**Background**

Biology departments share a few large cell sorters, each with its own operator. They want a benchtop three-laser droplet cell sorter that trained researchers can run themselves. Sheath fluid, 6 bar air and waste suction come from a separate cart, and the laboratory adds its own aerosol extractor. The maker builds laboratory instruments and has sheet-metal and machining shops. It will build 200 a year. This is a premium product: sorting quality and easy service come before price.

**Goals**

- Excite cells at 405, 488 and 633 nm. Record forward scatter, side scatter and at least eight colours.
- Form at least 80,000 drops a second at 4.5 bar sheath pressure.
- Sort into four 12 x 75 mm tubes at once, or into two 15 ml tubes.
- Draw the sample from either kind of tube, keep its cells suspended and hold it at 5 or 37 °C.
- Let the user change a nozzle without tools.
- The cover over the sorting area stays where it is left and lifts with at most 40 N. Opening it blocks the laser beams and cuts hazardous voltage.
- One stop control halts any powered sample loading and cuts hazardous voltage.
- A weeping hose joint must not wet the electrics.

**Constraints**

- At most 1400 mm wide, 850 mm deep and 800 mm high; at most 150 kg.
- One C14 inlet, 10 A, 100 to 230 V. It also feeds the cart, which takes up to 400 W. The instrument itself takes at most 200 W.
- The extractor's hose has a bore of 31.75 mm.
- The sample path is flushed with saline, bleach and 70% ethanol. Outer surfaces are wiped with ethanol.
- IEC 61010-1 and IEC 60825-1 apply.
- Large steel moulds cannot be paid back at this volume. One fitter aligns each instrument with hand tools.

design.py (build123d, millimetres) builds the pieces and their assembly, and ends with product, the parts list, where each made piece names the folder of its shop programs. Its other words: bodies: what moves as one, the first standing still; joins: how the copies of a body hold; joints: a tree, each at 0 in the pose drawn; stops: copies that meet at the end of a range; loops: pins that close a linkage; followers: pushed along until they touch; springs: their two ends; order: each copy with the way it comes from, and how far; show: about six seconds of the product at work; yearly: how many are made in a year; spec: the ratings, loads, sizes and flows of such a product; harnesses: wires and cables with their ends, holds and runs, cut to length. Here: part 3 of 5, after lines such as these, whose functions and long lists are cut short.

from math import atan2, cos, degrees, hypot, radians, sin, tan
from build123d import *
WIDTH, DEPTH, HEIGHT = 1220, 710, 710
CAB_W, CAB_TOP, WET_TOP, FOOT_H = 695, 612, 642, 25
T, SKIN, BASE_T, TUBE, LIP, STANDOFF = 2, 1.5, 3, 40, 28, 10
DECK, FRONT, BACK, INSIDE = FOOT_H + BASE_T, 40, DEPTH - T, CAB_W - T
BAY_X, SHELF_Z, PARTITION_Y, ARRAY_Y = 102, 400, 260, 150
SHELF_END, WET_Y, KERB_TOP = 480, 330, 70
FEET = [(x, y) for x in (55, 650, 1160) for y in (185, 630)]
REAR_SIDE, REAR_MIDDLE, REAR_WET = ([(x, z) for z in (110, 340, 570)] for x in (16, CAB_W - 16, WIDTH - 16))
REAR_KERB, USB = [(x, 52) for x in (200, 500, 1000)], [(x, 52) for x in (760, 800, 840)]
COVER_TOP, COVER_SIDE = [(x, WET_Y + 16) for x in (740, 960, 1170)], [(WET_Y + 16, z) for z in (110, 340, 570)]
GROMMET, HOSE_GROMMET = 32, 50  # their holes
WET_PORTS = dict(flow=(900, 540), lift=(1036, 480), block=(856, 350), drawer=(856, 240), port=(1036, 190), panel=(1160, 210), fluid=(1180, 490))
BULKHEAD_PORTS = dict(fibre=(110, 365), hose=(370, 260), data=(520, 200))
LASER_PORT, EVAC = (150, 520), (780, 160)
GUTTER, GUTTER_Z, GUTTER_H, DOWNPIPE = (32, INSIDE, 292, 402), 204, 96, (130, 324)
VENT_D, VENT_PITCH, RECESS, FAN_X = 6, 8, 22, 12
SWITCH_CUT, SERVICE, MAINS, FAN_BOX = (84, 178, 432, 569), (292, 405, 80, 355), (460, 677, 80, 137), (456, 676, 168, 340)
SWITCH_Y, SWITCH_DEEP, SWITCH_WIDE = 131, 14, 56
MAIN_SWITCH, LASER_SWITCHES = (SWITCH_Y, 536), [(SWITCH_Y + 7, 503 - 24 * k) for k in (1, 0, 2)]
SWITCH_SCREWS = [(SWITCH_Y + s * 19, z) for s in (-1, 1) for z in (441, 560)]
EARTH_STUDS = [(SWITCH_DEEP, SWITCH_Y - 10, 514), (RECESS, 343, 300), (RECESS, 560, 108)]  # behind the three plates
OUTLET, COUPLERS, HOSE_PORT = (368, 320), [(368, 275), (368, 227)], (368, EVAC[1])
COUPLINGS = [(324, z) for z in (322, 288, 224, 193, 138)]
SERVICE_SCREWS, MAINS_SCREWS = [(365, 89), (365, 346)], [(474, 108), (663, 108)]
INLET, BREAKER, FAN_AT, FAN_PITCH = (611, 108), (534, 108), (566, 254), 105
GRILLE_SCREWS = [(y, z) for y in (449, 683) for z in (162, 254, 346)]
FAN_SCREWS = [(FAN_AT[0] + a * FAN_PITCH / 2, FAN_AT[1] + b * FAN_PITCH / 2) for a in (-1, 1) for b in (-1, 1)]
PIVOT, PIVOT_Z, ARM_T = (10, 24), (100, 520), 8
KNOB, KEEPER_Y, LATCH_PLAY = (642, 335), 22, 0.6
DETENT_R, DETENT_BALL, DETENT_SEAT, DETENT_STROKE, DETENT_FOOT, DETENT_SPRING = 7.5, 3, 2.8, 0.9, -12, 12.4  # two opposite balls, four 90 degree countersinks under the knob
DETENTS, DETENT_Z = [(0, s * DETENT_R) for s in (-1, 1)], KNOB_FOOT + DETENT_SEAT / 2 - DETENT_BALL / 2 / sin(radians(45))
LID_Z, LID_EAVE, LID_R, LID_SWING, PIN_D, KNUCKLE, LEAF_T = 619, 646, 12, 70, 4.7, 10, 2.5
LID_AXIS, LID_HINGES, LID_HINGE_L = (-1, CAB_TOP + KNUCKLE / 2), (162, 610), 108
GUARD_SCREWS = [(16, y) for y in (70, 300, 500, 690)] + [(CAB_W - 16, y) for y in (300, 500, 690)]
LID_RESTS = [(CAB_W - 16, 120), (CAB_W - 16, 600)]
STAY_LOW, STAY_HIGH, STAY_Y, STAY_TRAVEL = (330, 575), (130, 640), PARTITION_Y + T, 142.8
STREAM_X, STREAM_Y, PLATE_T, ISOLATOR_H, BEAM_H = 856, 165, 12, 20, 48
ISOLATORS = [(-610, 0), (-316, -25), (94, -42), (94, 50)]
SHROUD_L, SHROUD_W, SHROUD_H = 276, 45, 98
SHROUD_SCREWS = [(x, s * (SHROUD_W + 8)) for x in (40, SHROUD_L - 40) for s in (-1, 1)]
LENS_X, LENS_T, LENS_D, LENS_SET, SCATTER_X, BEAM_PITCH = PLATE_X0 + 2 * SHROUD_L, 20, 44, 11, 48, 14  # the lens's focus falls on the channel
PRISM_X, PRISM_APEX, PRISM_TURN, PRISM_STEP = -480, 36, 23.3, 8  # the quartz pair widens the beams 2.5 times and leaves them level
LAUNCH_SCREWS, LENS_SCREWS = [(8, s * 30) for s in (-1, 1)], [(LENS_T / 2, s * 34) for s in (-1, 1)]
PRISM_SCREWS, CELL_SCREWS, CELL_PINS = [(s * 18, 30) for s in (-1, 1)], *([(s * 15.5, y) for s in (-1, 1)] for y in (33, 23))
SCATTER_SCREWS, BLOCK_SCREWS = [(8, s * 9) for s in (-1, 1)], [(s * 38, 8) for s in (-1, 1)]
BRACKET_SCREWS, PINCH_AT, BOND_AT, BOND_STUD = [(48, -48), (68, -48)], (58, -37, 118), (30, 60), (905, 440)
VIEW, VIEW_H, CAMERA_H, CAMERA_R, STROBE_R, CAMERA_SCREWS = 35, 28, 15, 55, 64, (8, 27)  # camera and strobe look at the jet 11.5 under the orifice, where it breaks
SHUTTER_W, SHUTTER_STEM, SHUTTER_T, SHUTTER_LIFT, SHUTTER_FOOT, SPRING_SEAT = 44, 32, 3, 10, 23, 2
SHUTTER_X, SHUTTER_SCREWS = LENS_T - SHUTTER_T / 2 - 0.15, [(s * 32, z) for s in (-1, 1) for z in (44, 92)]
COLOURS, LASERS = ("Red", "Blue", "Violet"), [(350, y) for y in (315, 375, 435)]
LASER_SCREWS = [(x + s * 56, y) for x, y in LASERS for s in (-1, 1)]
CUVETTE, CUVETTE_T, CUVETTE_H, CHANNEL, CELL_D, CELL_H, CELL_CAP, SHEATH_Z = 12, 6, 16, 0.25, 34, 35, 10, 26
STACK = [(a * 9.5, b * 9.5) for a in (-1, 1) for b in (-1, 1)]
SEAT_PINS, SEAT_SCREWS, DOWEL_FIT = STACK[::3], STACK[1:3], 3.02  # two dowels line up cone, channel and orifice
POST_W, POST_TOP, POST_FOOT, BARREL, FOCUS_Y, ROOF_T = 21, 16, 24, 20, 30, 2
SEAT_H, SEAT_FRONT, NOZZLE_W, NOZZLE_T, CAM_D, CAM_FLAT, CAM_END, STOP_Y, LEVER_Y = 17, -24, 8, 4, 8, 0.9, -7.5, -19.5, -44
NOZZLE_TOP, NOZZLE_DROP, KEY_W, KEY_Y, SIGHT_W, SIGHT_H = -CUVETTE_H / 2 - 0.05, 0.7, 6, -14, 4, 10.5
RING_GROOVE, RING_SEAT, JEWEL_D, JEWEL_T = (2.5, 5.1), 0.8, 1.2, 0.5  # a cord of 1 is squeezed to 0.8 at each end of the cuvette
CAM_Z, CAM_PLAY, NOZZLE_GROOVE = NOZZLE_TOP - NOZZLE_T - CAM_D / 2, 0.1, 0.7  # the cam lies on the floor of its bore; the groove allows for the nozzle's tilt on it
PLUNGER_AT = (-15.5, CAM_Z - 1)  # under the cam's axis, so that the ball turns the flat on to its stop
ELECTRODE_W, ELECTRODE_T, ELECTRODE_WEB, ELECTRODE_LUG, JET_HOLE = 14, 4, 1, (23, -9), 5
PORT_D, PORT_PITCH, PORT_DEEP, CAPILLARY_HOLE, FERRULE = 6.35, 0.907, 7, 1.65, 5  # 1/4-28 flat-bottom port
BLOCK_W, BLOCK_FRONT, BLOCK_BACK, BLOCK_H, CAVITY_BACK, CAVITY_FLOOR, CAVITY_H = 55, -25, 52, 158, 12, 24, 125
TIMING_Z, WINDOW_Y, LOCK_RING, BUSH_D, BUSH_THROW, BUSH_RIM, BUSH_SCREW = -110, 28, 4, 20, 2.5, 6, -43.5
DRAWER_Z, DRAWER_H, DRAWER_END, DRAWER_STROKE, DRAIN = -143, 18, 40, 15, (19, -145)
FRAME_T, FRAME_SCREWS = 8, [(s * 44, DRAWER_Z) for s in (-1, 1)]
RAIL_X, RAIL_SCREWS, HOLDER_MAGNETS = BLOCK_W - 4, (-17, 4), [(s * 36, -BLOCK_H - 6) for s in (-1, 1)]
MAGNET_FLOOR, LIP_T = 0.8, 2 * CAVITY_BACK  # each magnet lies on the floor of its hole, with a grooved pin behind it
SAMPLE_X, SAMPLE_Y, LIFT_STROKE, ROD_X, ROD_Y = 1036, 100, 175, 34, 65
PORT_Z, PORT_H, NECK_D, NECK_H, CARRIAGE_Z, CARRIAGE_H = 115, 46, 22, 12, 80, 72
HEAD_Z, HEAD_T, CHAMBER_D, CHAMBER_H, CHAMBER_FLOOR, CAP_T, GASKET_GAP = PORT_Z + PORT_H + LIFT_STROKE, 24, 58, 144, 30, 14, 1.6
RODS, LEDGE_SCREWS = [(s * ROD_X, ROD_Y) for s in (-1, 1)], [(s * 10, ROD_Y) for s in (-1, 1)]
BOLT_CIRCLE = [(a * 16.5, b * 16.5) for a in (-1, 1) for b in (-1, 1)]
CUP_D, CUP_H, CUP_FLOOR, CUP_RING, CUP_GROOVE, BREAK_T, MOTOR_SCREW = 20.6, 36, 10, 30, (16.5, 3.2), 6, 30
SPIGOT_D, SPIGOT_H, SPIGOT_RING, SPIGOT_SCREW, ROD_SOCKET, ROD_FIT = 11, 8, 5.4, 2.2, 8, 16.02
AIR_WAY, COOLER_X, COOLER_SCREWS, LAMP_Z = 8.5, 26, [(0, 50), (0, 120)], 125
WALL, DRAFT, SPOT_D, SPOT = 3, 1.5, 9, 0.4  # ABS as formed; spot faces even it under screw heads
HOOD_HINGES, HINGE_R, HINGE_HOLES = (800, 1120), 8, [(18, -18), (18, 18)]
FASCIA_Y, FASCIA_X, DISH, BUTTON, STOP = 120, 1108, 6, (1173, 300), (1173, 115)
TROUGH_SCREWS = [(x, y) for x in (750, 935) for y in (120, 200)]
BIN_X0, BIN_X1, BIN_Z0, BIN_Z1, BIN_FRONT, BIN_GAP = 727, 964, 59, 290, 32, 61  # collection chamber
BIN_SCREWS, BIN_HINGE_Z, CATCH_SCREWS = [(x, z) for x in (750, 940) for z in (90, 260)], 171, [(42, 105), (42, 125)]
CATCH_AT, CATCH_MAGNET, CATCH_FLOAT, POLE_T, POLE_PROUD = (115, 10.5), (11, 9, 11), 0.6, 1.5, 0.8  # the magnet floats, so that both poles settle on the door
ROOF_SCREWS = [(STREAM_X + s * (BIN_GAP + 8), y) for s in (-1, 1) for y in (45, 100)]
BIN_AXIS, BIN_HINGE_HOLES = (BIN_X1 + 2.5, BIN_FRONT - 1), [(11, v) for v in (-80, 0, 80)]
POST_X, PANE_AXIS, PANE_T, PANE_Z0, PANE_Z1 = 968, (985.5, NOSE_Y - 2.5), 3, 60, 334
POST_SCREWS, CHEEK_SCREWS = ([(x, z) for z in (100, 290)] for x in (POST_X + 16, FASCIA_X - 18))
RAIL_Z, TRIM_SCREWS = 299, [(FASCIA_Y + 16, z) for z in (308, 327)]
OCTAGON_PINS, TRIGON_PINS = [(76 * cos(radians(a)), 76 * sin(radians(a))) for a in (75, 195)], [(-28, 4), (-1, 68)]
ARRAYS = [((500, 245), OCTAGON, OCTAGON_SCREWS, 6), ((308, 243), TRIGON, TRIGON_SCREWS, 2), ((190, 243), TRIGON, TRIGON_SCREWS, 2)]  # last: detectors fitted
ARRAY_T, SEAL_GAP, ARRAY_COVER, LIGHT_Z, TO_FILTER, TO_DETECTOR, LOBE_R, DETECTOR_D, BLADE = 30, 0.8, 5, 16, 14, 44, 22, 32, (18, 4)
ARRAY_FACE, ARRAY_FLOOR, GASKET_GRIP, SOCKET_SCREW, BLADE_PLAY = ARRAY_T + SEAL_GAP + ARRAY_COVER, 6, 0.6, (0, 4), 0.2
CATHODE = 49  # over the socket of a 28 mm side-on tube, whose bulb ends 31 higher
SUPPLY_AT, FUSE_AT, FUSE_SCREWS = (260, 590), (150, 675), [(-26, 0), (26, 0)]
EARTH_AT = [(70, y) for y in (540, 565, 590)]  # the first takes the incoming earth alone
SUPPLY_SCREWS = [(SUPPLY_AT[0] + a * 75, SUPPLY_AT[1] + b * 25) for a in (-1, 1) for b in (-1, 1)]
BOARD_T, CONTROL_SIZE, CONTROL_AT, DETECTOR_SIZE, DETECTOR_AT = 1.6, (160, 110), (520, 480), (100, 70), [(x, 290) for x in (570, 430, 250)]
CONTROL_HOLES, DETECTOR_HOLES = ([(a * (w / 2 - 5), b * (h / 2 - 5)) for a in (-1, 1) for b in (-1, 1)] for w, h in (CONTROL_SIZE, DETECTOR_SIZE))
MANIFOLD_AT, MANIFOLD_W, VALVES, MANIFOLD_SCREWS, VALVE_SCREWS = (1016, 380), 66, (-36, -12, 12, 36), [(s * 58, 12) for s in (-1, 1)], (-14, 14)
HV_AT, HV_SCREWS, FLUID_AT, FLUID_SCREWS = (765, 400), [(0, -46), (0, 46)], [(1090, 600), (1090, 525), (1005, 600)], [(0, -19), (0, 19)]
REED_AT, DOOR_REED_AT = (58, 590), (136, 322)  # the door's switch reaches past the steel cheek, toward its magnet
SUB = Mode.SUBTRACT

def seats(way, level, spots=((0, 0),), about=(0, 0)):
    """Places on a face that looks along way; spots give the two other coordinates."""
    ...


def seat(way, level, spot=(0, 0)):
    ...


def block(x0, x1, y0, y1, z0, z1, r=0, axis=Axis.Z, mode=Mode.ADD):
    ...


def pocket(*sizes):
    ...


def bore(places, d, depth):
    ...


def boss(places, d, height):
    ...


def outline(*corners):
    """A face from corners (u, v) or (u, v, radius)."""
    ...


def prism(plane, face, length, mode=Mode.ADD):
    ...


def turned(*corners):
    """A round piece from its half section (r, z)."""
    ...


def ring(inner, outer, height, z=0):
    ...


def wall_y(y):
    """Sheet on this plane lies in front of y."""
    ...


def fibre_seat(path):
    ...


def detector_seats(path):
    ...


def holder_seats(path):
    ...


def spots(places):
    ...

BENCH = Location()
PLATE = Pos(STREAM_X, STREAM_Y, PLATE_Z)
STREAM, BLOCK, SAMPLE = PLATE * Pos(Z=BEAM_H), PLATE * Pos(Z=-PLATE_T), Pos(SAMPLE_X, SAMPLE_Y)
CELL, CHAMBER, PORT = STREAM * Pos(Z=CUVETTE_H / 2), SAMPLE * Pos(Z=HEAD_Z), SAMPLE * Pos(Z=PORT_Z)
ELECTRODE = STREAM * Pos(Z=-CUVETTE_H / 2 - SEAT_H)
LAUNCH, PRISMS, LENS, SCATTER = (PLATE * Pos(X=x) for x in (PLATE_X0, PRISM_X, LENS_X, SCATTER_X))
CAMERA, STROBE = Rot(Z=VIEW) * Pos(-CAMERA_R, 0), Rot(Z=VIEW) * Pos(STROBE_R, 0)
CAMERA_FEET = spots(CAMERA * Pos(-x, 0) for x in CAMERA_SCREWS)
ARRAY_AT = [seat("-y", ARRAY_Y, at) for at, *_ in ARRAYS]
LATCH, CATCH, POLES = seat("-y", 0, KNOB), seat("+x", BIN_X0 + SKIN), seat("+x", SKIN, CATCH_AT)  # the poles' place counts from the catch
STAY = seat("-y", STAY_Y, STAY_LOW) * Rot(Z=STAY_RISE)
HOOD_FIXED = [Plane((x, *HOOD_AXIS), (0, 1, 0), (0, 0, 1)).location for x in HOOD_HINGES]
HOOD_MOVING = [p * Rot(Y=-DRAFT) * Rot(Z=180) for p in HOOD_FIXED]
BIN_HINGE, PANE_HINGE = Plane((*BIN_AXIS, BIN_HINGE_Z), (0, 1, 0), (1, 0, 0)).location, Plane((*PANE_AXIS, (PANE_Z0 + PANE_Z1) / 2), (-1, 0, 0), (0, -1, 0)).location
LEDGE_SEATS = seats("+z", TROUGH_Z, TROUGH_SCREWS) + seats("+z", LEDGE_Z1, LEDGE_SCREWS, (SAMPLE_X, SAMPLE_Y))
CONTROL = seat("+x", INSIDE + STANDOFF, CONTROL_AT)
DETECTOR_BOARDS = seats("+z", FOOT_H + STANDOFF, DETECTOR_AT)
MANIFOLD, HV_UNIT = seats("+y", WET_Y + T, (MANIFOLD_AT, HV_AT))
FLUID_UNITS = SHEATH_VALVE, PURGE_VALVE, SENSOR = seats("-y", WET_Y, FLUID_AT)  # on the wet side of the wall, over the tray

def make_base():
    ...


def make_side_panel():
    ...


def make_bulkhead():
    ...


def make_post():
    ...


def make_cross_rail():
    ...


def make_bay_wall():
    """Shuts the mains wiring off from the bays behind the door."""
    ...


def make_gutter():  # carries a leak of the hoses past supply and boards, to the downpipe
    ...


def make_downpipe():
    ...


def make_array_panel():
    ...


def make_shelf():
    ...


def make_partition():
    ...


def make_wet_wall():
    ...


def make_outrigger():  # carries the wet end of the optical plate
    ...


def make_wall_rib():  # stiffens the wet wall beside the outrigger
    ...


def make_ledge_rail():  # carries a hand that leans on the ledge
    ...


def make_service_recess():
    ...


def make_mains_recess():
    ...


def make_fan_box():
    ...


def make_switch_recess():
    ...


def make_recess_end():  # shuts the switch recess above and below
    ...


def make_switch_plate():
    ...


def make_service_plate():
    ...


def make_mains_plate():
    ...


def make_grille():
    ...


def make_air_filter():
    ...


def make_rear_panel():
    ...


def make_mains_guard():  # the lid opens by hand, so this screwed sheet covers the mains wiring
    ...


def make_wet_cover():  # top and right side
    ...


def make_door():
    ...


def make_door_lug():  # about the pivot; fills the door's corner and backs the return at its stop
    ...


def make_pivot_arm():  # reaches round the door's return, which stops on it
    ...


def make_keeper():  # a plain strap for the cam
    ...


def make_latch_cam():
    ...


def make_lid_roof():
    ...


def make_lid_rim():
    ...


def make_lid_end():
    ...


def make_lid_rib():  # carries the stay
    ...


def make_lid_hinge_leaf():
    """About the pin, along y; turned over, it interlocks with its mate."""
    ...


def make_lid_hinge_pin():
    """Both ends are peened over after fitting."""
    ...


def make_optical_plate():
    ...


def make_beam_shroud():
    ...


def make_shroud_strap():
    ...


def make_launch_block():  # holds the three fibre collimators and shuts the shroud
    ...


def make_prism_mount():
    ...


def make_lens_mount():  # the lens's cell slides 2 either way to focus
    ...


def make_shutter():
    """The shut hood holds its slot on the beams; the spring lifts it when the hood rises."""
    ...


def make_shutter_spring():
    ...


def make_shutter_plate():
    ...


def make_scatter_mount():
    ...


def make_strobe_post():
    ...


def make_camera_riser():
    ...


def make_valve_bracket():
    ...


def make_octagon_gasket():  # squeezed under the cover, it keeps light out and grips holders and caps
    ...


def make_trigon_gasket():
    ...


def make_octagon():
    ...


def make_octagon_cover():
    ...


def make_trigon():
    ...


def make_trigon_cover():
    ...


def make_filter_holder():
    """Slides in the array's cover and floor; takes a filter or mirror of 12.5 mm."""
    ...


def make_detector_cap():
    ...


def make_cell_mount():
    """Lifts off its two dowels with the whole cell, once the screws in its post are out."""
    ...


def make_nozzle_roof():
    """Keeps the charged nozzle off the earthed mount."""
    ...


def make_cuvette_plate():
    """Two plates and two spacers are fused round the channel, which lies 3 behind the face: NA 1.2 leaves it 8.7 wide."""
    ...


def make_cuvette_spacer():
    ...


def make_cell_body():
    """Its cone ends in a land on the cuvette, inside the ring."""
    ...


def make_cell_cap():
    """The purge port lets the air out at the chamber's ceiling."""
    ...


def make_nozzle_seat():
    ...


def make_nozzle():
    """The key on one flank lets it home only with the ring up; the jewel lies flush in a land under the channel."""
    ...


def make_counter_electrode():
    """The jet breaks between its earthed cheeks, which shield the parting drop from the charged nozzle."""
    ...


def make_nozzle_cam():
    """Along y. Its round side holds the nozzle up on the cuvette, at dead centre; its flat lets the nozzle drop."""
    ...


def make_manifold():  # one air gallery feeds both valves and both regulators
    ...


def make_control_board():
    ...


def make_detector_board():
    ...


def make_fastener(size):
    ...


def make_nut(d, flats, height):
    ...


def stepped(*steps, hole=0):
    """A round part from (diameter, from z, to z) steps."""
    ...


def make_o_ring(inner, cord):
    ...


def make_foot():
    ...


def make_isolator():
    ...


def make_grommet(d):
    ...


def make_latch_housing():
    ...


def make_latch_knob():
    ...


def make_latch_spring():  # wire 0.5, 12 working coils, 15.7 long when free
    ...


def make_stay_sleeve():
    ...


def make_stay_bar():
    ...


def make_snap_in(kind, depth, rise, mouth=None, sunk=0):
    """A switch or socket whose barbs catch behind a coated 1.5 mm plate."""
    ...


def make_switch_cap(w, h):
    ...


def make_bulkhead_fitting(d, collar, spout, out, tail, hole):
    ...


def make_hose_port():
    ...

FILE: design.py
def make_usb_socket():
    with BuildPart() as socket:
        add(make_bulkhead_fitting(16, 20, 18, 8, 22, 0))
        for z in (-22, 1):
            pocket(-4.2, 4.2, -1.3, 1.3, z, z + 7, 1.2)
    return socket.part


def make_evacuation_elbow():
    y = HOSE_PORT[0] - WET_Y - T
    with BuildPart() as elbow:
        add(stepped((32, -12, 0), (40, 0, y + 20)))
        boss(seat("-x", 0, (0, y)), 29, 45)
        bore(seat("-z", -12), 24, y + 26)
        bore(seat("-x", -45, (0, y)), 24, 45)
        block(-45, -42, -13, 13, y - 1, y + 1)  # debris guard
    return elbow.part

def make_fan_frame():
    with BuildPart() as frame:
        block(-60, 60, -60, 60, 0, 25, 6)
        bore(Pos(Z=25), 116, 25)
        bore(seats("+z", 25, FAN_SCREWS, (-FAN_AT[0], -FAN_AT[1])), 4.3, 25)
        block(-59, 59, -3, 3, 22, 25)
        block(-3, 3, -59, 59, 22, 25)
        boss(Pos(Z=22), 42, 3)
        boss(Pos(Z=8), 8, 14)
    return frame.part


def make_fan_rotor():
    with BuildPart() as rotor:
        boss(Pos(Z=2), 42, 19.8)
        with Locations([Rot(Z=k * 360 / 7) * Pos(37, 0, 12) * Rot(X=30) for k in range(7)]):
            Box(35, 26, 1.5)
        bore(Pos(Z=22), 8.1, 14.1)
    return rotor.part


def make_fan_guard():
    corners = seats("+z", 0, FAN_SCREWS, (-FAN_AT[0], -FAN_AT[1]))
    with BuildPart() as guard:
        for d in range(19, 116, 16):
            add(ring(d - GUARD_T, d + GUARD_T, GUARD_T))
        with Locations(Rot(Z=45), Rot(Z=-45)):
            Box(2**0.5 * FAN_PITCH, GUARD_T, GUARD_T, align=(Align.CENTER, Align.CENTER, Align.MIN))
        boss(corners, 8, GUARD_T)
        bore([p * Pos(Z=GUARD_T) for p in corners], 4.5, GUARD_T)
    return guard.part


def make_tube_plug():
    with BuildPart() as plug:
        block(0, TUBE, 0, TUBE, 0, 5, 4)
        block(T - 0.04, TUBE - T + 0.04, T - 0.04, TUBE - T + 0.04, -13, 0, 2)
        pocket(5, TUBE - 5, 5, TUBE - 5, -13, 0)
    return plug.part


def make_power_supply():
    with BuildPart() as supply:
        block(-107.5, 107.5, -57.5, 57.5, 0, 30)
        pocket(-107.5, -90.5, -57.5, 57.5, 18, 30)  # terminals
        bore(seats("-z", 0, SUPPLY_SCREWS, (-SUPPLY_AT[0], -SUPPLY_AT[1])), 4, 5)
    return supply.part


def make_flanged_unit(w, h, height, holes, hole, t=3, ports=0):
    """A box on a plate with two screw holes; ports is the height of a pair of tube fittings along x."""
    x, y = (max(size / 2, abs(at) + 5) for size, at in zip((w, h), holes[0]))
    with BuildPart() as unit:
        block(-x, x, -y, y, 0, t, 2)
        block(-w / 2, w / 2, -h / 2, h / 2, t, height, 2)
        bore(seats("+z", t, holes), hole, t)
        if ports:
            boss(seat("+x", -w / 2 - 8, (0, ports)), 8, w + 16)
    return unit.part


def make_air_valve(ports, coils=(19,)):
    with BuildPart() as valve:
        block(-10, 10, -19, 19, 0, 24)
        for y in coils:
            block(-9, 9, y, y + 29, 1, 23, 2, Axis.Y)
        boss(seats("+z", 24, [(0, y) for y in ports]), 8, 10)
        bore(seats("+z", 24, [(0, y) for y in VALVE_SCREWS]), 3.3, 24)
    return valve.part


def make_cylinder(inner, outer, stroke, dead, cap, nose, rod):
    """Nose along +z; its push-in fittings face -y."""
    length = stroke + dead
    with BuildPart() as body:
        add(stepped((outer, -length, cap - length), (inner + 2, cap - length, -cap), (outer, -cap, 0), (nose[0], 0, nose[1])))
        bore(Pos(Z=-cap), inner, length - 2 * cap)
        bore(Pos(Z=nose[1]), rod + 0.1, nose[1] + cap)
        boss(seats("-y", 2 - outer / 2, [(0, -cap / 2), (0, cap / 2 - length)]), 8, 14)
    return body.part


def make_cylinder_rod(inner, stroke, dead, cap, rod, tip):  # drawn right in
    return stepped((inner - 0.1, cap - stroke - dead, -cap - stroke), (rod, -cap - stroke, tip))


def make_camera():
    with BuildPart() as camera:
        block(-35, 0, -15, 15, -CAMERA_H, CAMERA_H, 2, Axis.X)
        boss(seat("+x", 0), 20, 25)
        bore(seats("-z", -CAMERA_H, [(-x, 0) for x in CAMERA_SCREWS]), 4, 7)
    return camera.part


def make_prism():
    """The beams enter at the origin and leave along x, square to the last face."""
    x = 7 * tan(radians(PRISM_APEX))
    with BuildPart() as wedge:
        prism(wall_y(22), outline((x, -7), (7, -7), (7, 7), (-x, 7)), 42)
    return wedge.part


def make_focusing_lens():
    """Its cell; the light runs along z."""
    return turned((0, -14.2), (20, -11), (20, -16), (LENS_D / 2, -16), (LENS_D / 2, 0), (0, 0))


def make_block(x, y, z):
    with BuildPart() as piece:
        block(-x / 2, x / 2, -y / 2, y / 2, 0, z)
    return piece.part


def make_plunger_body():
    """Nose along +z."""
    with BuildPart() as body:
        add(stepped((6, -14, 0)))
        bore(Pos(), 3.6, 9)
        pocket(-3, 3, -0.5, 0.5, -14, -12.8)
    return body.part


def make_door_catch():
    w, h, length = CATCH_MAGNET
    with BuildPart() as catch:
        block(SKIN + POLE_PROUD, 50, 97, 133, 4, 17, 2)
        block(BIN_FRONT + 3, 50, 97, 133, 0, 4, 2)
        bore(seats("-z", 0, CATCH_SCREWS), 3, 8)
        add(POLES * make_block(w + 0.4, h + 0.4, length), mode=SUB)
        add(POLES * seat("-z", length) * make_block(w + 2.4, h + 0.4, 2 + CATCH_FLOAT), mode=SUB)  # takes the magnet's lugs
    return catch.part


def make_catch_magnet():
    """The poles' faces are z = 0; the ferrite lies back between them."""
    w, h, length = CATCH_MAGNET
    with BuildPart() as magnet:
        add(make_block(w, h, length))
        add(seat("-z", length) * make_block(w + 2, h, 2))
        add(make_block(w, h - 2 * POLE_T, 2), mode=SUB)
    return magnet.part


def make_tie_mount():
    with BuildPart() as mount:
        block(-9.5, 9.5, -9.5, 9.5, 0, 1.5, 1.5)
        block(-4.5, 4.5, -4.5, 4.5, 1.5, 4.5)
        pocket(-5, 5, -2, 2, 1.5, 3)
        pocket(-2, 2, -5, 5, 1.5, 3)
    return mount.part


def make_pressure_sensor():
    with BuildPart() as sensor:
        add(make_flanged_unit(24, 26, 45, FLUID_SCREWS, 4.5, ports=36))
        boss(Pos(Z=45), 8, 8)  # the sample's air, which it is compared with
    return sensor.part


def make_test_tube():  # 12 x 75
    return turned((0, 0), (6, 0, 5.9), (6, 75), (5, 75), (5, 1, 4.9), (0, 1))


# Places of the copies that repeat
def on(datum, places):
    return [datum * p for p in places]


def stations_of(places_of, fitted=None):
    """Places in all three arrays; fitted picks from each by its number of detectors."""
    return [at * p for at, (_, path, _, n) in zip(ARRAY_AT, ARRAYS) for p in places_of(path)[fitted(n) if fitted else slice(None)]]


HOLDERS, DETECTORS = stations_of(holder_seats), stations_of(detector_seats, slice)
MIRROR_SLOTS, FILTER_SLOTS = stations_of(holder_seats, lambda n: slice(0, 2 * n - 2, 2)), stations_of(holder_seats, lambda n: slice(1, 2 * n, 2))
GLASS = seat("+y", BLADE[1] / 2 - 2.5, (0, LIGHT_Z))
ARRAY_FIBRES = [at * fibre_seat(path) for at, (_, path, *_) in zip(ARRAY_AT, ARRAYS)]
ARRAY_PINS = [p for at, pins in zip(ARRAY_AT, (OCTAGON_PINS, TRIGON_PINS, TRIGON_PINS)) for p in on(at, seats("+z", ARRAY_FACE - 20, pins))]
PMT_FOOT = LIGHT_Z - CATHODE - 38
LAUNCH_FIBRES = on(LAUNCH, seats("-x", 0, [(k * BEAM_PITCH, BEAM_H - PRISM_STEP) for k in (-1, 0, 1)]))
SHROUDS = [LAUNCH * Pos(k * SHROUD_L, 0) for k in (0, 1)]
LIFT_CYLINDER, DRAWER_CYLINDER = CHAMBER * seat("-z", HEAD_T, (0, ROD_Y)), BLOCK * seat("-y", BLOCK_BACK + FRAME_T, (0, DRAWER_Z))
CARRIAGE, CAP, DRAWER = SAMPLE * Pos(Z=CARRIAGE_Z), CHAMBER * Pos(Z=CHAMBER_H), BLOCK * Pos(Z=DRAWER_Z)
CAM, HOLDER, SHUTTER = STREAM * Pos(Z=CAM_Z), BLOCK * Pos(Z=-BLOCK_H), LENS * Pos(SHUTTER_X, 0)
CAMERAS = [PLATE * CAMERA * Pos(Z=VIEW_H), BLOCK * Pos(0, WINDOW_Y + 3.2 + 25, TIMING_Z) * Rot(Z=-90)]
PINCH, COOLER = PLATE * seat("-y", PINCH_AT[1], PINCH_AT[::2]), CHAMBER * seat("+x", COOLER_X, (0, 85))
VALVE_AT = on(MANIFOLD, seats("+z", 16, [(x, 0) for x in VALVES]))
SHEATH_FITTINGS = [CELL * seat("+x", CELL_D / 2 - 1, (0, SHEATH_Z)), CELL * seat("+y", CELL_D / 2 - 1, (0, CELL_H + CELL_CAP / 2))]  # inlet and purge
PORT_FITTINGS = [CELL * Pos(Z=CELL_H + CELL_CAP + 8), CAP * Pos(Z=CAP_T)]
PLUNGER, TIMING_LASER = STREAM * seat("-x", CAM_D / 2 + 0.05, PLUNGER_AT), BLOCK * seat("-x", -BLOCK_W - BUSH_RIM, (0, TIMING_Z))
SPARE_HOLDER, SPARE_CUP = seat("+y", WET_Y - 8, (905, BIN_Z0 + SKIN + CAVITY_BACK)), Pos(760, 290, BIN_Z0 + SKIN)  # the holders for 15 ml tubes are kept in the collection chamber
AIR_FITTINGS, AIR_INLET = [CAP * seat("+x", CHAMBER_D / 2 - 1, (0, CAP_T / 2)), BLOCK * seat("+y", DRAWER_END, DRAIN)], MANIFOLD * seat("-x", -MANIFOLD_W, (0, 8))
GROMMETS = seats("-y", WET_Y, WET_PORTS.values()) + seats("+x", CAB_W, BULKHEAD_PORTS.values()) + seats("-y", PARTITION_Y, [LASER_PORT])
MAGNETS = on(BLOCK, seats("+y", CAVITY_BACK + MAGNET_FLOOR, HOLDER_MAGNETS))
MAGNETS += [p for at in (HOLDER, SPARE_HOLDER) for p in on(at, seats("-y", CAVITY_BACK - MAGNET_FLOOR, HOLDER_MAGNETS, (0, BLOCK_H)))]
STUDS = [seat("+x", x, at) for x, *at in EARTH_STUDS] + [seat("-y", WET_Y, BOND_STUD)]
BONDS = seats("+z", DECK, EARTH_AT) + seats("+y", DEPTH, REAR_KERB) + seats("+x", WIDTH, COVER_SIDE) + [PLATE * Pos(*BOND_AT)]  # toothed washers cut through the coat here
HINGE_BOLTS = [p * Pos(*h) for p in HOOD_FIXED + HOOD_MOVING for h in HINGE_HOLES]
TIES = {  # mounts for cable ties, each with the way that its bundle runs
    "mains low": (seat("+z", DECK, (96, 505)), "-y"), "mains side": (seat("+x", T, (431, 250)), "+z"), "mains top": (seat("+x", T, (250, 420)), "+z"),
    "laser low": (seat("+x", BAY_X, (462, 120)), "+z"), "laser top": (seat("+z", SHELF_Z, (200, 468)), "-y"), "laser side": (seat("+x", T, (215, 470)), "-y"), "laser shelf": (seat("+z", SHELF_Z, (450, 468)), "-y"),
    "floor": (seat("+z", DECK, (600, 520)), "+x"), "bus": (seat("+z", DECK, (650, 440)), "-y"), "valves": (seat("+y", WET_Y + T, (920, 300)), "+x"),
    "flow": (seat("-y", WET_Y, (850, 580)), "-x"), "chamber": (seat("-y", WET_Y, (1080, 450)), "-z"), "panel": (seat("-y", WET_Y, (1130, 250)), "+z"),
    "carriage": (CARRIAGE * seat("-z", 0, (0, 40)), "+y"), "port": (seat("-y", WET_Y, (SAMPLE_X, 140)), "+z"), "fluid": (seat("-y", WET_Y, (1150, 563)), "-x"),
}
TIED_EARLY = {"carriage": {"after": "Port screw-4"}}  # on the bench
TOOTHED, LOCKING, GUARD_T = 0.5, 0.7, 1.6  # toothed washers of M3 to M4 and of M6; the fan guard's wire
PLATE_FACE, BUTTON_FACE, STOP_Z = RECESS - SKIN, FASCIA_Y + DISH, PORT_Z + PORT_H + NECK_H + 1
FASTENERS = {
    "Foot nut": ("ISO4032 M8", seats("+z", DECK, FEET)),
    "Earth screw": ("ISO7380 M4x16", seats("-z", FOOT_H, EARTH_AT)),
    "Earth nut": ("ISO4032 M4", seats("+z", DECK + TOOTHED, EARTH_AT)),
    "Earth lock nut": ("ISO10511 M4", seats("+z", DECK + 6.5, EARTH_AT) + [p * Pos(Z=3) for p in STUDS]),
    "Bond screw": ("ISO7380 M4x12", [BONDS[-1] * Pos(Z=TOOTHED + 1)]),
    "Supply screw": ("ISO7380 M4x6", seats("-z", FOOT_H, SUPPLY_SCREWS)),
    "Board standoff": ("STANDOFF M3x10", [p * Pos(*h, -STANDOFF) for p in DETECTOR_BOARDS for h in DETECTOR_HOLES] + on(CONTROL, seats("+z", -STANDOFF, CONTROL_HOLES))),
    "Board screw": ("ISO7045 M3x6", [p * Pos(*h, BOARD_T) for p in DETECTOR_BOARDS for h in DETECTOR_HOLES] + on(CONTROL, seats("+z", BOARD_T, CONTROL_HOLES))),
    "Ledge standoff": ("STANDOFF M4x10", seats("+z", FOOT_H, TROUGH_SCREWS)),
    "Ledge screw": ("ISO7380 M4x10", [p * Pos(Z=-SPOT) for p in LEDGE_SEATS]),
    "Panel screw": ("ISO7045 M4x8", seats("-x", PLATE_FACE, SERVICE_SCREWS + MAINS_SCREWS)),
    "Switch plate screw": ("ISO7045 M3x6", seats("-x", SWITCH_DEEP - SKIN - TOOTHED, SWITCH_SCREWS)),
    "Grille screw": ("ISO7045 M3x6", seats("-x", -SKIN, GRILLE_SCREWS)),
    "Fan screw": ("ISO7380 M4x35", seats("-x", FAN_X, FAN_SCREWS)),
    "Fan nut": ("ISO10511 M4", seats("+x", FAN_X + T + 25 + GUARD_T, FAN_SCREWS)),
    "Fuse screw": ("ISO7045 M4x8", seats("+z", DECK + 3, FUSE_SCREWS, FUSE_AT)),
    "Laser screw": ("ISO4762 M4x10", seats("+z", SHELF_Z + 5, LASER_SCREWS)),
    "Array screw": ("ISO4762 M5x40", [at * p for at, (_, _, screws, _) in zip(ARRAY_AT, ARRAYS) for p in seats("+z", ARRAY_FACE, screws)]),
    "Socket screw": ("ISO4026 M3x6", [p * seat("+x", LOBE_R - 0.1, SOCKET_SCREW) for p in stations_of(detector_seats)]),
    "Lens screw": ("ISO4026 M5x20", [LENS * seat("-y", -LENS_D / 2 - 20, (6, BEAM_H))]),
    "Motor screw": ("ISO4026 M6x25", [PORT * seat("+y", 33, (0, MOTOR_SCREW))]),
    "Set screw": ("ISO4026 M3x3", [SAMPLE * seat("+y", 5, (0, STOP_Z + SPIGOT_SCREW))]),
    "Focus screw": ("ISO4026 M4x6", [STREAM * Pos(0, FOCUS_Y, BARREL / 2 - 0.02 + 6)]),
    "Bush screw": ("ISO4026 M4x10", [BLOCK * seat("-y", 0.05 - BUSH_D / 2 - 10, (BUSH_SCREW, TIMING_Z + BUSH_THROW))]),
    "Isolator screw": ("ISO4762 M6x8", on(PLATE, seats("-z", -PLATE_T - ISOLATOR_H - T - LOCKING, ISOLATORS))),
    "Optical plate screw": ("ISO4762 M6x18", on(PLATE, seats("+z", LOCKING, ISOLATORS))),
    "Mount screw": ("ISO4762 M4x16", [p for at, holes in ((LAUNCH, LAUNCH_SCREWS), (PRISMS, PRISM_SCREWS), (LENS, LENS_SCREWS), (SCATTER, SCATTER_SCREWS)) for p in on(at, seats("-z", 5 - PLATE_T, holes))]),
    "Cell screw": ("ISO4762 M4x35", on(PLATE, seats("+z", POST_FOOT, CELL_SCREWS))),
    "Camera screw": ("ISO4762 M4x25", on(PLATE, seats("-z", 5 - PLATE_T, CAMERA_FEET))),
    "Strobe screw": ("ISO4762 M4x12", on(PLATE, seats("-z", 5 - PLATE_T, spots([STROBE])))),
    "Shroud screw": ("ISO7380 M4x8", [p for at in SHROUDS for p in on(at, seats("+z", SKIN, SHROUD_SCREWS))]),
    "Bracket screw": ("ISO7380 M4x8", on(PLATE, seats("+z", T, BRACKET_SCREWS))),
    "Shutter screw": ("ISO7045 M3x8", on(LENS, seats("+x", LENS_T + T, SHUTTER_SCREWS))),
    "Pinch valve screw": ("ISO7045 M3x8", on(PINCH, seats("+z", 3, [(-16, 0), (16, 0)]))),
    "Seat screw": ("ISO4762 M3x40", on(ELECTRODE, seats("-z", -ELECTRODE_WEB, SEAT_SCREWS))),
    "Electrode screw": ("ISO7380 M3x6", [ELECTRODE * Pos(*ELECTRODE_LUG, 1)]),
    "Cell cap screw": ("ISO4762 M3x16", on(CELL, seats("+z", CELL_H + CELL_CAP, STACK))),
    "Block screw": ("ISO4762 M5x25", on(PLATE, seats("+z", 0, BLOCK_SCREWS))),
    "Frame screw": ("ISO4762 M4x16", on(BLOCK, seats("+y", BLOCK_BACK + FRAME_T, FRAME_SCREWS))),
    "Rail screw": ("ISO4762 M3x16", on(HOLDER, seats("-z", -9, [(s * RAIL_X, y) for s in (-1, 1) for y in RAIL_SCREWS]))),
    "Rod foot screw": ("ISO4762 M8x35", on(SAMPLE, seats("-z", FOOT_H, RODS))),
    "Rod head screw": ("ISO4762 M8x30", on(CHAMBER, seats("+z", HEAD_T, RODS))),
    "Port screw": ("ISO4762 M4x45", on(CARRIAGE, seats("-z", 0, BOLT_CIRCLE))),
    "Chamber screw": ("ISO4762 M4x25", on(CHAMBER, seats("-z", 6, BOLT_CIRCLE))),
    "Chamber cap screw": ("ISO4762 M4x20", on(CAP, seats("+z", CAP_T, BOLT_CIRCLE))),
    "Cooler screw": ("ISO7045 M3x8", on(CHAMBER, seats("+x", COOLER_X + 3, COOLER_SCREWS))),
    "Manifold screw": ("ISO4762 M4x20", on(MANIFOLD, seats("+z", 16, MANIFOLD_SCREWS))),
    "Valve screw": ("ISO4762 M3x30", [at * Pos(0, y, 24) for at in VALVE_AT for y in VALVE_SCREWS]),
    "Unit screw": ("ISO7045 M4x8", on(HV_UNIT, seats("+z", 3, HV_SCREWS)) + [p for at in FLUID_UNITS for p in on(at, seats("+z", 3, FLUID_SCREWS))]),
    "Chamber back screw": ("ISO7045 M4x8", seats("-y", WET_Y - SKIN, BIN_SCREWS)),
    "Bay screw": ("ISO7045 M4x8", seats("-y", WET_Y - T, POST_SCREWS + CHEEK_SCREWS)),
    "Trim screw": ("ISO7380 M4x6", seats("+x", CAB_W + T, TRIM_SCREWS) + seats("-x", POST_X - T, TRIM_SCREWS)),
    "Door hinge screw": ("ISO7380 M3x6", [BIN_HINGE * Rot(Z=a) * Pos(*h, -1) for a in (0, 180) for h in BIN_HINGE_HOLES]),
    "Catch screw": ("ISO7380 M3x6", seats("-x", BIN_X0, CATCH_SCREWS)),
    "Roof screw": ("ISO7380 M3x6", seats("+z", BIN_Z1, ROOF_SCREWS)),
    "Hood hinge screw": ("ISO7380 M6x20", [p * Pos(Z=7 - HINGE_R) for p in HINGE_BOLTS]),
    "Hood hinge nut": ("ISO10511 M6", [p * seat("-z", -HINGE_R - T - WALL * (k > 3)) for k, p in enumerate(HINGE_BOLTS)]),
    "Latch screw": ("ISO7380 M5x10", seats("+y", KEEPER_Y + 4.2, [KNOB])),
    "Stay nut": ("ISO10511 M5", [seat("-y", PARTITION_Y, STAY_LOW), seat("+y", STAY_Y + 6.2 + T, STAY_HIGH)]),
    "Guard screw": ("ISO7380 M4x8", seats("+z", CAB_TOP + T, GUARD_SCREWS)),
    "Cover screw": ("ISO7380 M4x8", seats("+z", WET_TOP, COVER_TOP) + seats("+x", WIDTH + TOOTHED, COVER_SIDE)),
    "Rear screw": ("ISO7380 M4x8", seats("+y", DEPTH, REAR_SIDE + REAR_MIDDLE + REAR_WET) + seats("+y", DEPTH + TOOTHED, REAR_KERB)),
}
CLINCHED = [  # sheet, the screws that go into it, which of them, and how far its nuts lie under their heads
    ("Base", "Rear screw", 9, 12, TOOTHED + T + BASE_T), ("Base", "Fuse screw", 0, 2, 3 + BASE_T), ("Side panel", "Grille screw", 0, 6, SKIN + T), ("Side panel", "Rear screw", 0, 3, 2 * T),
    ("Bulkhead", "Rear screw", 3, 6, 2 * T), ("Bulkhead", "Trim screw", 0, 2, 2 * T), ("Shelf", "Laser screw", 0, 6, 5 + T), ("Array panel", "Array screw", 0, 9, ARRAY_FACE + T),
    ("Wet wall", "Chamber back screw", 0, 4, SKIN + T), ("Wet wall", "Bay screw", 0, 4, 2 * T), ("Wet wall", "Manifold screw", 0, 2, 16 + T), ("Wet wall", "Unit screw", 0, 8, 3 + T), ("Wet wall", "Cover screw", 0, 3, 2 * T),
    ("Service recess", "Panel screw", 0, 2, SKIN + T), ("Mains recess", "Panel screw", 2, 4, SKIN + T), ("Switch recess", "Switch plate screw", 0, 4, TOOTHED + SKIN + T),
    ("Wet cover", "Rear screw", 6, 9, 2 * T), ("Sample post", "Trim screw", 2, 4, 2 * T), ("Valve bracket", "Pinch valve screw", 0, 2, 3 + T),
    ("Side panel", "Guard screw", 0, 4, 2 * T), ("Bulkhead", "Guard screw", 4, 7, 2 * T), ("Chamber side", "Door hinge screw", 0, 3, 2 * SKIN), ("Collection door", "Door hinge screw", 3, 6, 2 * SKIN),
    ("Wet wall", "Cover screw", 3, 6, TOOTHED + 2 * T), ("Chamber roof", "Roof screw", 0, 4, 2 * SKIN),
]
NUTS_IN = {}  # each sheet's nuts: copy and place
for sheet, screws, first, last, grip in CLINCHED:
    size, places = FASTENERS[screws]
    d = size.split("M")[1][0]
    nuts = FASTENERS.setdefault(f"Clinch nut M{d}", (f"CLINCH M{d}", []))[1]
    for place in places[first:last]:
        nuts.append(place * seat("-z", -grip))
        NUTS_IN.setdefault(sheet, {})[f"Clinch nut M{d}-{len(nuts)}"] = nuts[-1]


def fasteners(name):
    size, places = FASTENERS[name]
    return copies(make_fastener(size), places)


def copies(piece, places):
    return [place * piece for place in places]


if __name__ == "__main__":
    assembly = Compound(children=[
        BENCH * make_base(),  # Base-1
        BENCH * make_side_panel(),  # Side panel-1
        BENCH * make_bulkhead(),  # Bulkhead-1
        Pos(INSIDE - TUBE, FRONT, DECK) * make_post(),  # Post-1
        Pos(INSIDE - TUBE, FRONT, CAB_TOP) * make_tube_plug(),  # Tube plug-1
        *copies(make_cross_rail(), [seat("+x", BAY_X, (FRONT, z)) for z in (DECK, CAB_TOP - TUBE)]),  # Cross rail
        BENCH * make_bay_wall(),  # Bay wall-1
        BENCH * make_gutter(),  # Gutter-1
        Pos(*DOWNPIPE, DECK) * make_downpipe(),  # Downpipe-1
        BENCH * make_array_panel(),  # Array panel-1
        BENCH * make_shelf(),  # Shelf-1
        BENCH * make_partition(),  # Partition-1
        BENCH * make_wet_wall(),  # Wet wall-1
        BENCH * make_outrigger(),  # Outrigger-1
        BENCH * make_wall_rib(),  # Wall rib-1
        BENCH * make_ledge_rail(),  # Ledge rail-1
        BENCH * make_service_recess(),  # Service recess-1
        BENCH * make_mains_recess(),  # Mains recess-1
        BENCH * make_fan_box(),  # Fan box-1
        BENCH * make_switch_recess(),  # Switch recess-1
        *copies(make_recess_end(), [Pos(Z=z) for z in (SWITCH_CUT[2] - T, SWITCH_CUT[3])]),  # Recess end
        BENCH * make_switch_plate(),  # Switch plate-1
        BENCH * make_service_plate(),  # Service plate-1
        BENCH * make_mains_plate(),  # Mains plate-1
        BENCH * make_grille(),  # Grille-1
        BENCH * make_air_filter(),  # Air filter-1
        BENCH * make_rear_panel(),  # Rear panel-1
        BENCH * make_wet_cover(),  # Wet cover-1
        BENCH * make_mains_guard(),  # Mains guard-1
        *copies(make_foot(), seats("+z", FOOT_H, FEET)),  # Foot
        *copies(make_grommet(GROMMET), GROMMETS),  # Grommet

        seat("+x", CAB_W, HOSE_PORT) * make_grommet(HOSE_GROMMET),  # Hose grommet-1
        *copies(make_tie_mount(), [place for place, _ in TIES.values()]),  # Tie mount
        BENCH * make_door(),  # Cabinet door-1
        *copies(make_door_lug(), [Pos(*PIVOT, z + 1.6) for z in PIVOT_Z]),  # Door lug
        *copies(make_pivot_arm(), [Pos(*PIVOT, z) for z in PIVOT_Z]),  # Pivot arm
        *copies(stepped((6, 0, 18)), [Pos(*PIVOT, z - ARM_T) for z in PIVOT_Z]),  # Pivot pin
        *copies(ring(6.4, 12, 1.6), [Pos(*PIVOT, z) for z in PIVOT_Z]),  # Pivot washer
        Pos(KNOB[0], 0, KNOB[1]) * make_keeper(),  # Keeper-1
        LATCH * make_latch_housing(),  # Latch housing-1
        LATCH * make_latch_knob(),  # Latch knob-1
        *copies(Sphere(DETENT_BALL / 2), on(LATCH, seats("+z", DETENT_Z, DETENTS))),  # Latch ball
        *copies(make_latch_spring(), on(LATCH, seats("+z", DETENT_FOOT, DETENTS))),  # Latch spring
        seat("-y", KEEPER_Y, KNOB) * make_latch_cam(),  # Latch cam-1
        seat("+y", KEEPER_Y + 3, KNOB) * ring(5.1, 16, 1.2),  # Latch washer-1
        BENCH * make_lid_roof(),  # Lid roof-1
        BENCH * make_lid_rim(),  # Lid rim-1
        BENCH * make_lid_end(),  # Lid end-1
        BENCH * make_lid_rib(),  # Lid rib-1
        *copies(make_lid_hinge_leaf(), [Pos(LID_AXIS[0], y, LID_AXIS[1]) * Rot(X=a) for a in (0, 180) for y in LID_HINGES]),  # Lid hinge leaf
        *copies(make_lid_hinge_pin(), [seat("+y", y - LID_HINGE_L / 2, LID_AXIS) for y in LID_HINGES]),  # Lid hinge pin
        *copies(turned((0, -7), (5, -7), (6, 0), (0, 0)), seats("+z", LID_Z, LID_RESTS)),  # Lid bumper
        STAY * make_stay_sleeve(),  # Stay sleeve-1
        STAY * make_stay_bar(),  # Stay bar-1
        *copies(stepped((5, -13.2, -4.2), (6, -4.2, 0), (10, 0, 4.5)), [seat("+y", STAY_Y + 4.2, STAY_LOW), seat("-y", STAY_Y + 2, STAY_HIGH)]),  # Stay bolt
        seat("-x", SWITCH_DEEP - SKIN, MAIN_SWITCH) * make_snap_in("main", 32, 4, (25.2, 18.2), 9),  # Main switch-1
        seat("-x", SWITCH_DEEP - SKIN, MAIN_SWITCH) * make_switch_cap(25, 18),  # Main switch cap-1
        *copies(make_snap_in("laser", 28, 4, (13.7, 13.7), 6), seats("-x", SWITCH_DEEP - SKIN, LASER_SWITCHES)),  # Laser switch
        *copies(make_switch_cap(13.5, 13.5), seats("-x", SWITCH_DEEP - SKIN, LASER_SWITCHES)),  # Laser switch cap
        seat("-x", PLATE_FACE, INLET) * make_snap_in("inlet", 20, 3, (24.5, 16.5), 17),  # Mains inlet-1
        seat("-x", PLATE_FACE, BREAKER) * make_snap_in("breaker", 30, 3),  # Breaker-1
        seat("-x", PLATE_FACE, OUTLET) * make_snap_in("outlet", 22, 3),  # Cart outlet-1
        *copies(make_bulkhead_fitting(22, 34, 30, 24, 24, 5), seats("-x", PLATE_FACE, COUPLERS)),  # Fluid coupler
        *copies(make_bulkhead_fitting(12, 17, 13, 14, 20, 4), seats("-x", PLATE_FACE, COUPLINGS[:1] + COUPLINGS[3:])),  # Air coupling
        *copies(make_bulkhead_fitting(12, 17, 13, 14, 20, 2.5), seats("-x", PLATE_FACE, COUPLINGS[1:3])),  # Line coupling
        seat("-x", PLATE_FACE, HOSE_PORT) * make_hose_port(),  # Hose port-1
        seat("+y", WET_Y + T, EVAC) * make_evacuation_elbow(),  # Evacuation elbow-1
        *copies(make_usb_socket(), seats("+y", BACK, USB)),  # USB socket
        *copies(make_nut(22, 26, 5), seats("+x", RECESS, COUPLERS) + seats("+y", SKIN, [KNOB]) + seats("+y", BUTTON_FACE + WALL + T, [BUTTON, STOP])),  # Panel nut
        *copies(make_nut(12, 15, 4), seats("+x", RECESS, COUPLINGS)),  # Coupling nut
        *copies(make_nut(16, 19, 4), seats("-y", BACK - BASE_T, USB)),  # Socket nut
        *copies(make_nut(32, 38, 6), [seat("+x", RECESS, HOSE_PORT), seat("-y", WET_Y - SKIN, EVAC)]),  # Hose nut
        seat("+x", FAN_X + T, FAN_AT) * make_fan_frame(),  # Fan-1
        seat("+x", FAN_X + T, FAN_AT) * make_fan_rotor(),  # Fan rotor-1
        seat("+x", FAN_X + T + 25, FAN_AT) * make_fan_guard(),  # Fan guard-1
        *copies(stepped((5.5, 0, 1), (4, 1, 12)), STUDS),  # Earth stud
        *copies(ring(4.3, 8, TOOTHED), BONDS),  # Earth washer
        *copies(ring(3.2, 6, TOOTHED), seats("-x", SWITCH_DEEP - SKIN, SWITCH_SCREWS)),  # Toothed washer
        Pos(*SUPPLY_AT, DECK) * make_power_supply(),  # Power supply-1
        Pos(*FUSE_AT, DECK) * make_flanged_unit(40, 30, 25, FUSE_SCREWS, 4.5),  # Fuse block-1
        CONTROL * make_control_board(),  # Control board-1
        *copies(make_detector_board(), DETECTOR_BOARDS),  # Detector board
        HV_UNIT * make_flanged_unit(70, 80, 35, HV_SCREWS, 4.5),  # High-voltage unit-1
        SHEATH_VALVE * make_flanged_unit(24, 26, 45, FLUID_SCREWS, 4.5, ports=36),  # Sheath valve-1
        PURGE_VALVE * make_flanged_unit(24, 26, 45, FLUID_SCREWS, 4.5, ports=36),  # Purge valve-1
        SENSOR * make_pressure_sensor(),  # Pressure sensor-1
        MANIFOLD * make_manifold(),  # Manifold-1
        VALVE_AT[0] * make_air_valve((-6, 6)),  # Air valve-1
        VALVE_AT[1] * make_air_valve((-6, 6), coils=(19, -48)),  # Lift valve-1
        VALVE_AT[2] * make_air_valve((-6, 6)),  # Sample regulator-1
        VALVE_AT[3] * make_air_valve((0,)),  # Sheath regulator-1
        *copies(make_o_ring(4, 1.5), [p * Pos(Z=-0.6) for p in VALVE_AT] + [PORT * Pos(Z=PORT_H - 5)]),  # Valve ring
        seat("+x", CAB_W, REED_AT) * make_block(28, 14, 12),  # Hood switch-1
        seat("-x", FASCIA_X - T, DOOR_REED_AT) * make_block(28, 14, 12),  # Door switch-1
        *copies(make_flanged_unit(100, 44, 42, [(-56, 0), (56, 0)], 4.5, 5), seats("+z", SHELF_Z, LASERS[:1])),  # Red laser
        *copies(make_flanged_unit(100, 44, 42, [(-56, 0), (56, 0)], 4.5, 5), seats("+z", SHELF_Z, LASERS[1:2])),  # Blue laser
        *copies(make_flanged_unit(100, 44, 42, [(-56, 0), (56, 0)], 4.5, 5), seats("+z", SHELF_Z, LASERS[2:])),  # Violet laser
        PLATE * make_optical_plate(),  # Optical plate-1
        *copies(make_isolator(), on(PLATE, seats("+z", -PLATE_T - ISOLATOR_H, ISOLATORS))),  # Isolator
        *copies(ring(6.4, 11, LOCKING), [p * Pos(Z=-LOCKING) for name in ("Optical plate screw", "Isolator screw") for p in FASTENERS[name][1]]),  # Isolator washer
        *copies(make_beam_shroud(), SHROUDS),  # Beam shroud
        SHROUDS[1] * Pos(-9, 0) * make_shroud_strap(),  # Shroud strap-1
        LAUNCH * make_launch_block(),  # Launch block-1
        *copies(stepped((11, -10, 0), (12.7, 0, 8), (7, 8, 12)), LAUNCH_FIBRES + ARRAY_FIBRES),  # Collimator
        PRISMS * make_prism_mount(),  # Prism mount-1
        *copies(make_prism(), [PRISMS * Pos(-PRISM_STEP / tan(radians(PRISM_TURN)), 0, BEAM_H - PRISM_STEP) * Rot(Y=-PRISM_TURN), PRISMS * Pos(0, 2, BEAM_H) * Rot(X=180)]),  # Prism
        LENS * make_lens_mount(),  # Lens mount-1
        LENS * seat("+x", LENS_SET, (0, BEAM_H)) * make_focusing_lens(),  # Focusing lens-1
        SHUTTER * make_shutter(),  # Shutter-1
        SHUTTER * Pos(Z=-SPRING_SEAT) * make_shutter_spring(),  # Shutter spring-1
        LENS * Pos(LENS_T, 0) * make_shutter_plate(),  # Shutter plate-1
        SCATTER * make_scatter_mount(),  # Scatter mount-1
        SCATTER * seat("+y", -15, (3.5, BEAM_H)) * stepped((2.5, 0, 30)),  # Obscuration bar-1
        SCATTER * seat("+x", 16, (0, BEAM_H)) * stepped((20, -7, 0), (22, 0, 28)),  # Scatter detector-1
        PLATE * STROBE * make_strobe_post(),  # Strobe post-1
        *copies(turned((0, -8), (1.6, -8), (1.6, 0), (2.9, 0), (2.9, 1), (2.5, 1), (2.5, 8.6, 2.4), (0, 8.6)), [PLATE * STROBE * seat("-x", 7, (0, VIEW_H)), CHAMBER * seat("+x", -CHAMBER_D / 2 - 1, (0, LAMP_Z))]),  # Lamp
        PLATE * CAMERA * make_camera_riser(),  # Camera riser-1
        CAMERAS[0] * make_camera(),  # Drop camera-1
        CAMERAS[1] * make_camera(),  # Stream camera-1
        PLATE * make_valve_bracket(),  # Valve bracket-1
        PINCH * make_flanged_unit(22, 24, 48, [(-16, 0), (16, 0)], 3.4, ports=40),  # Pinch valve-1
        ARRAY_AT[0] * make_octagon(),  # Octagon-1
        ARRAY_AT[0] * Pos(Z=ARRAY_T + SEAL_GAP / 2 - 0.5) * make_octagon_gasket(),  # Octagon gasket-1
        ARRAY_AT[0] * Pos(Z=ARRAY_T + SEAL_GAP) * make_octagon_cover(),  # Octagon cover-1
        *copies(make_trigon(), ARRAY_AT[1:]),  # Trigon
        *copies(make_trigon_gasket(), [p * Pos(Z=ARRAY_T + SEAL_GAP / 2 - 0.5) for p in ARRAY_AT[1:]]),  # Trigon gasket
        *copies(make_trigon_cover(), [p * Pos(Z=ARRAY_T + SEAL_GAP) for p in ARRAY_AT[1:]]),  # Trigon cover
        *copies(stepped((4, 0, 20)), ARRAY_PINS),  # Array pin
        *copies(make_filter_holder(), HOLDERS),  # Filter holder
        *copies(stepped((12.5, 0, 2)), [p * GLASS for p in MIRROR_SLOTS]),  # Long-pass mirror
        *copies(stepped((12.5, 0, 2)), [p * GLASS for p in FILTER_SLOTS]),  # Band filter
        *copies(make_detector_cap(), [p * Pos(Z=ARRAY_FACE) for p in stations_of(detector_seats)]),  # Detector cap
        *copies(stepped((DETECTOR_D - 0.2, PMT_FOOT, 8), (28.5, 8, LIGHT_Z + 31)), DETECTORS),
        STREAM * make_cell_mount(),  # Cell mount-1
        *copies(stepped((3, 0, 16)), on(PLATE, seats("+z", -10, CELL_PINS))),  # Mount pin
        *copies(stepped((3, 0, 24)), on(STREAM, seats("+z", -12, SEAT_PINS))),  # Cell pin
        *copies(make_cuvette_plate(), on(STREAM, [seat("+y", CHANNEL / 2), seat("-y", -CHANNEL / 2)])),  # Cuvette plate
        *copies(make_cuvette_spacer(), on(STREAM, seats("+y", -CHANNEL / 2, [(s * (CUVETTE + CHANNEL) / 4, 0) for s in (-1, 1)]))),  # Cuvette spacer
        STREAM * seat("+y", 40) * stepped((10, CUVETTE_T / 2 + 0.2 - 40, -20), (BARREL - 0.04, -20, 0), (BARREL, 0, 30)),  # Objective-1
        *copies(make_nut(20, 24, LOCK_RING), [STREAM * seat("+y", 40), BLOCK * seat("+y", BLOCK_BACK, (0, TIMING_Z))]),  # Lock ring
        CELL * make_cell_body(),  # Cell body-1
        CELL * Pos(Z=RING_SEAT / 2) * make_o_ring(2.5, 1),  # Cuvette ring-1
        CELL * Pos(Z=CELL_H - 0.6) * make_o_ring(8, 1.5),  # Cell cap ring-1
        CELL * Pos(Z=CELL_H) * make_cell_cap(),  # Cell cap-1
        CELL * Pos(Z=9) * ring(0.5, 1.59, CELL_H + CELL_CAP - 8 + FERRULE),  # Injection tube-1
        CELL * Pos(Z=CELL_H + CELL_CAP) * ring(12.4, 20, 3),  # Piezo ring-1
        *copies(stepped((4.8, -PORT_DEEP, -4.2), (PORT_D, -4.2, 1), (8, 1, 10), hole=1.59), PORT_FITTINGS),  # Port fitting
        *copies(stepped((4.8, -PORT_DEEP, -4.2), (PORT_D, -4.2, 1), (8, 1, 16), hole=1.6), SHEATH_FITTINGS),  # Sheath fitting
        *copies(stepped((5, -4, 0), (8, 0, 14), hole=2.5), AIR_FITTINGS),  # Hose fitting
        AIR_INLET * stepped((10, -7, 0), (13, 0, 16), hole=4),  # Air inlet-1
        STREAM * Pos(Z=-CUVETTE_H / 2) * make_nozzle_roof(),  # Nozzle roof-1
        STREAM * make_nozzle_seat(),  # Nozzle seat-1
        ELECTRODE * make_counter_electrode(),  # Counter electrode-1
        STREAM * Pos(Z=NOZZLE_TOP) * make_nozzle(),  # Nozzle-1
        STREAM * Pos(Z=-(CUVETTE_H + RING_SEAT) / 2) * make_o_ring(2.5, 1),  # Nozzle ring-1
        STREAM * Pos(Z=NOZZLE_TOP - JEWEL_T) * turned((0.035, 0), (JEWEL_D / 2, 0), (JEWEL_D / 2, JEWEL_T), (0.25, JEWEL_T), (0.035, 0.1)),  # Jewel-1
        CAM * make_nozzle_cam(),  # Nozzle cam-1
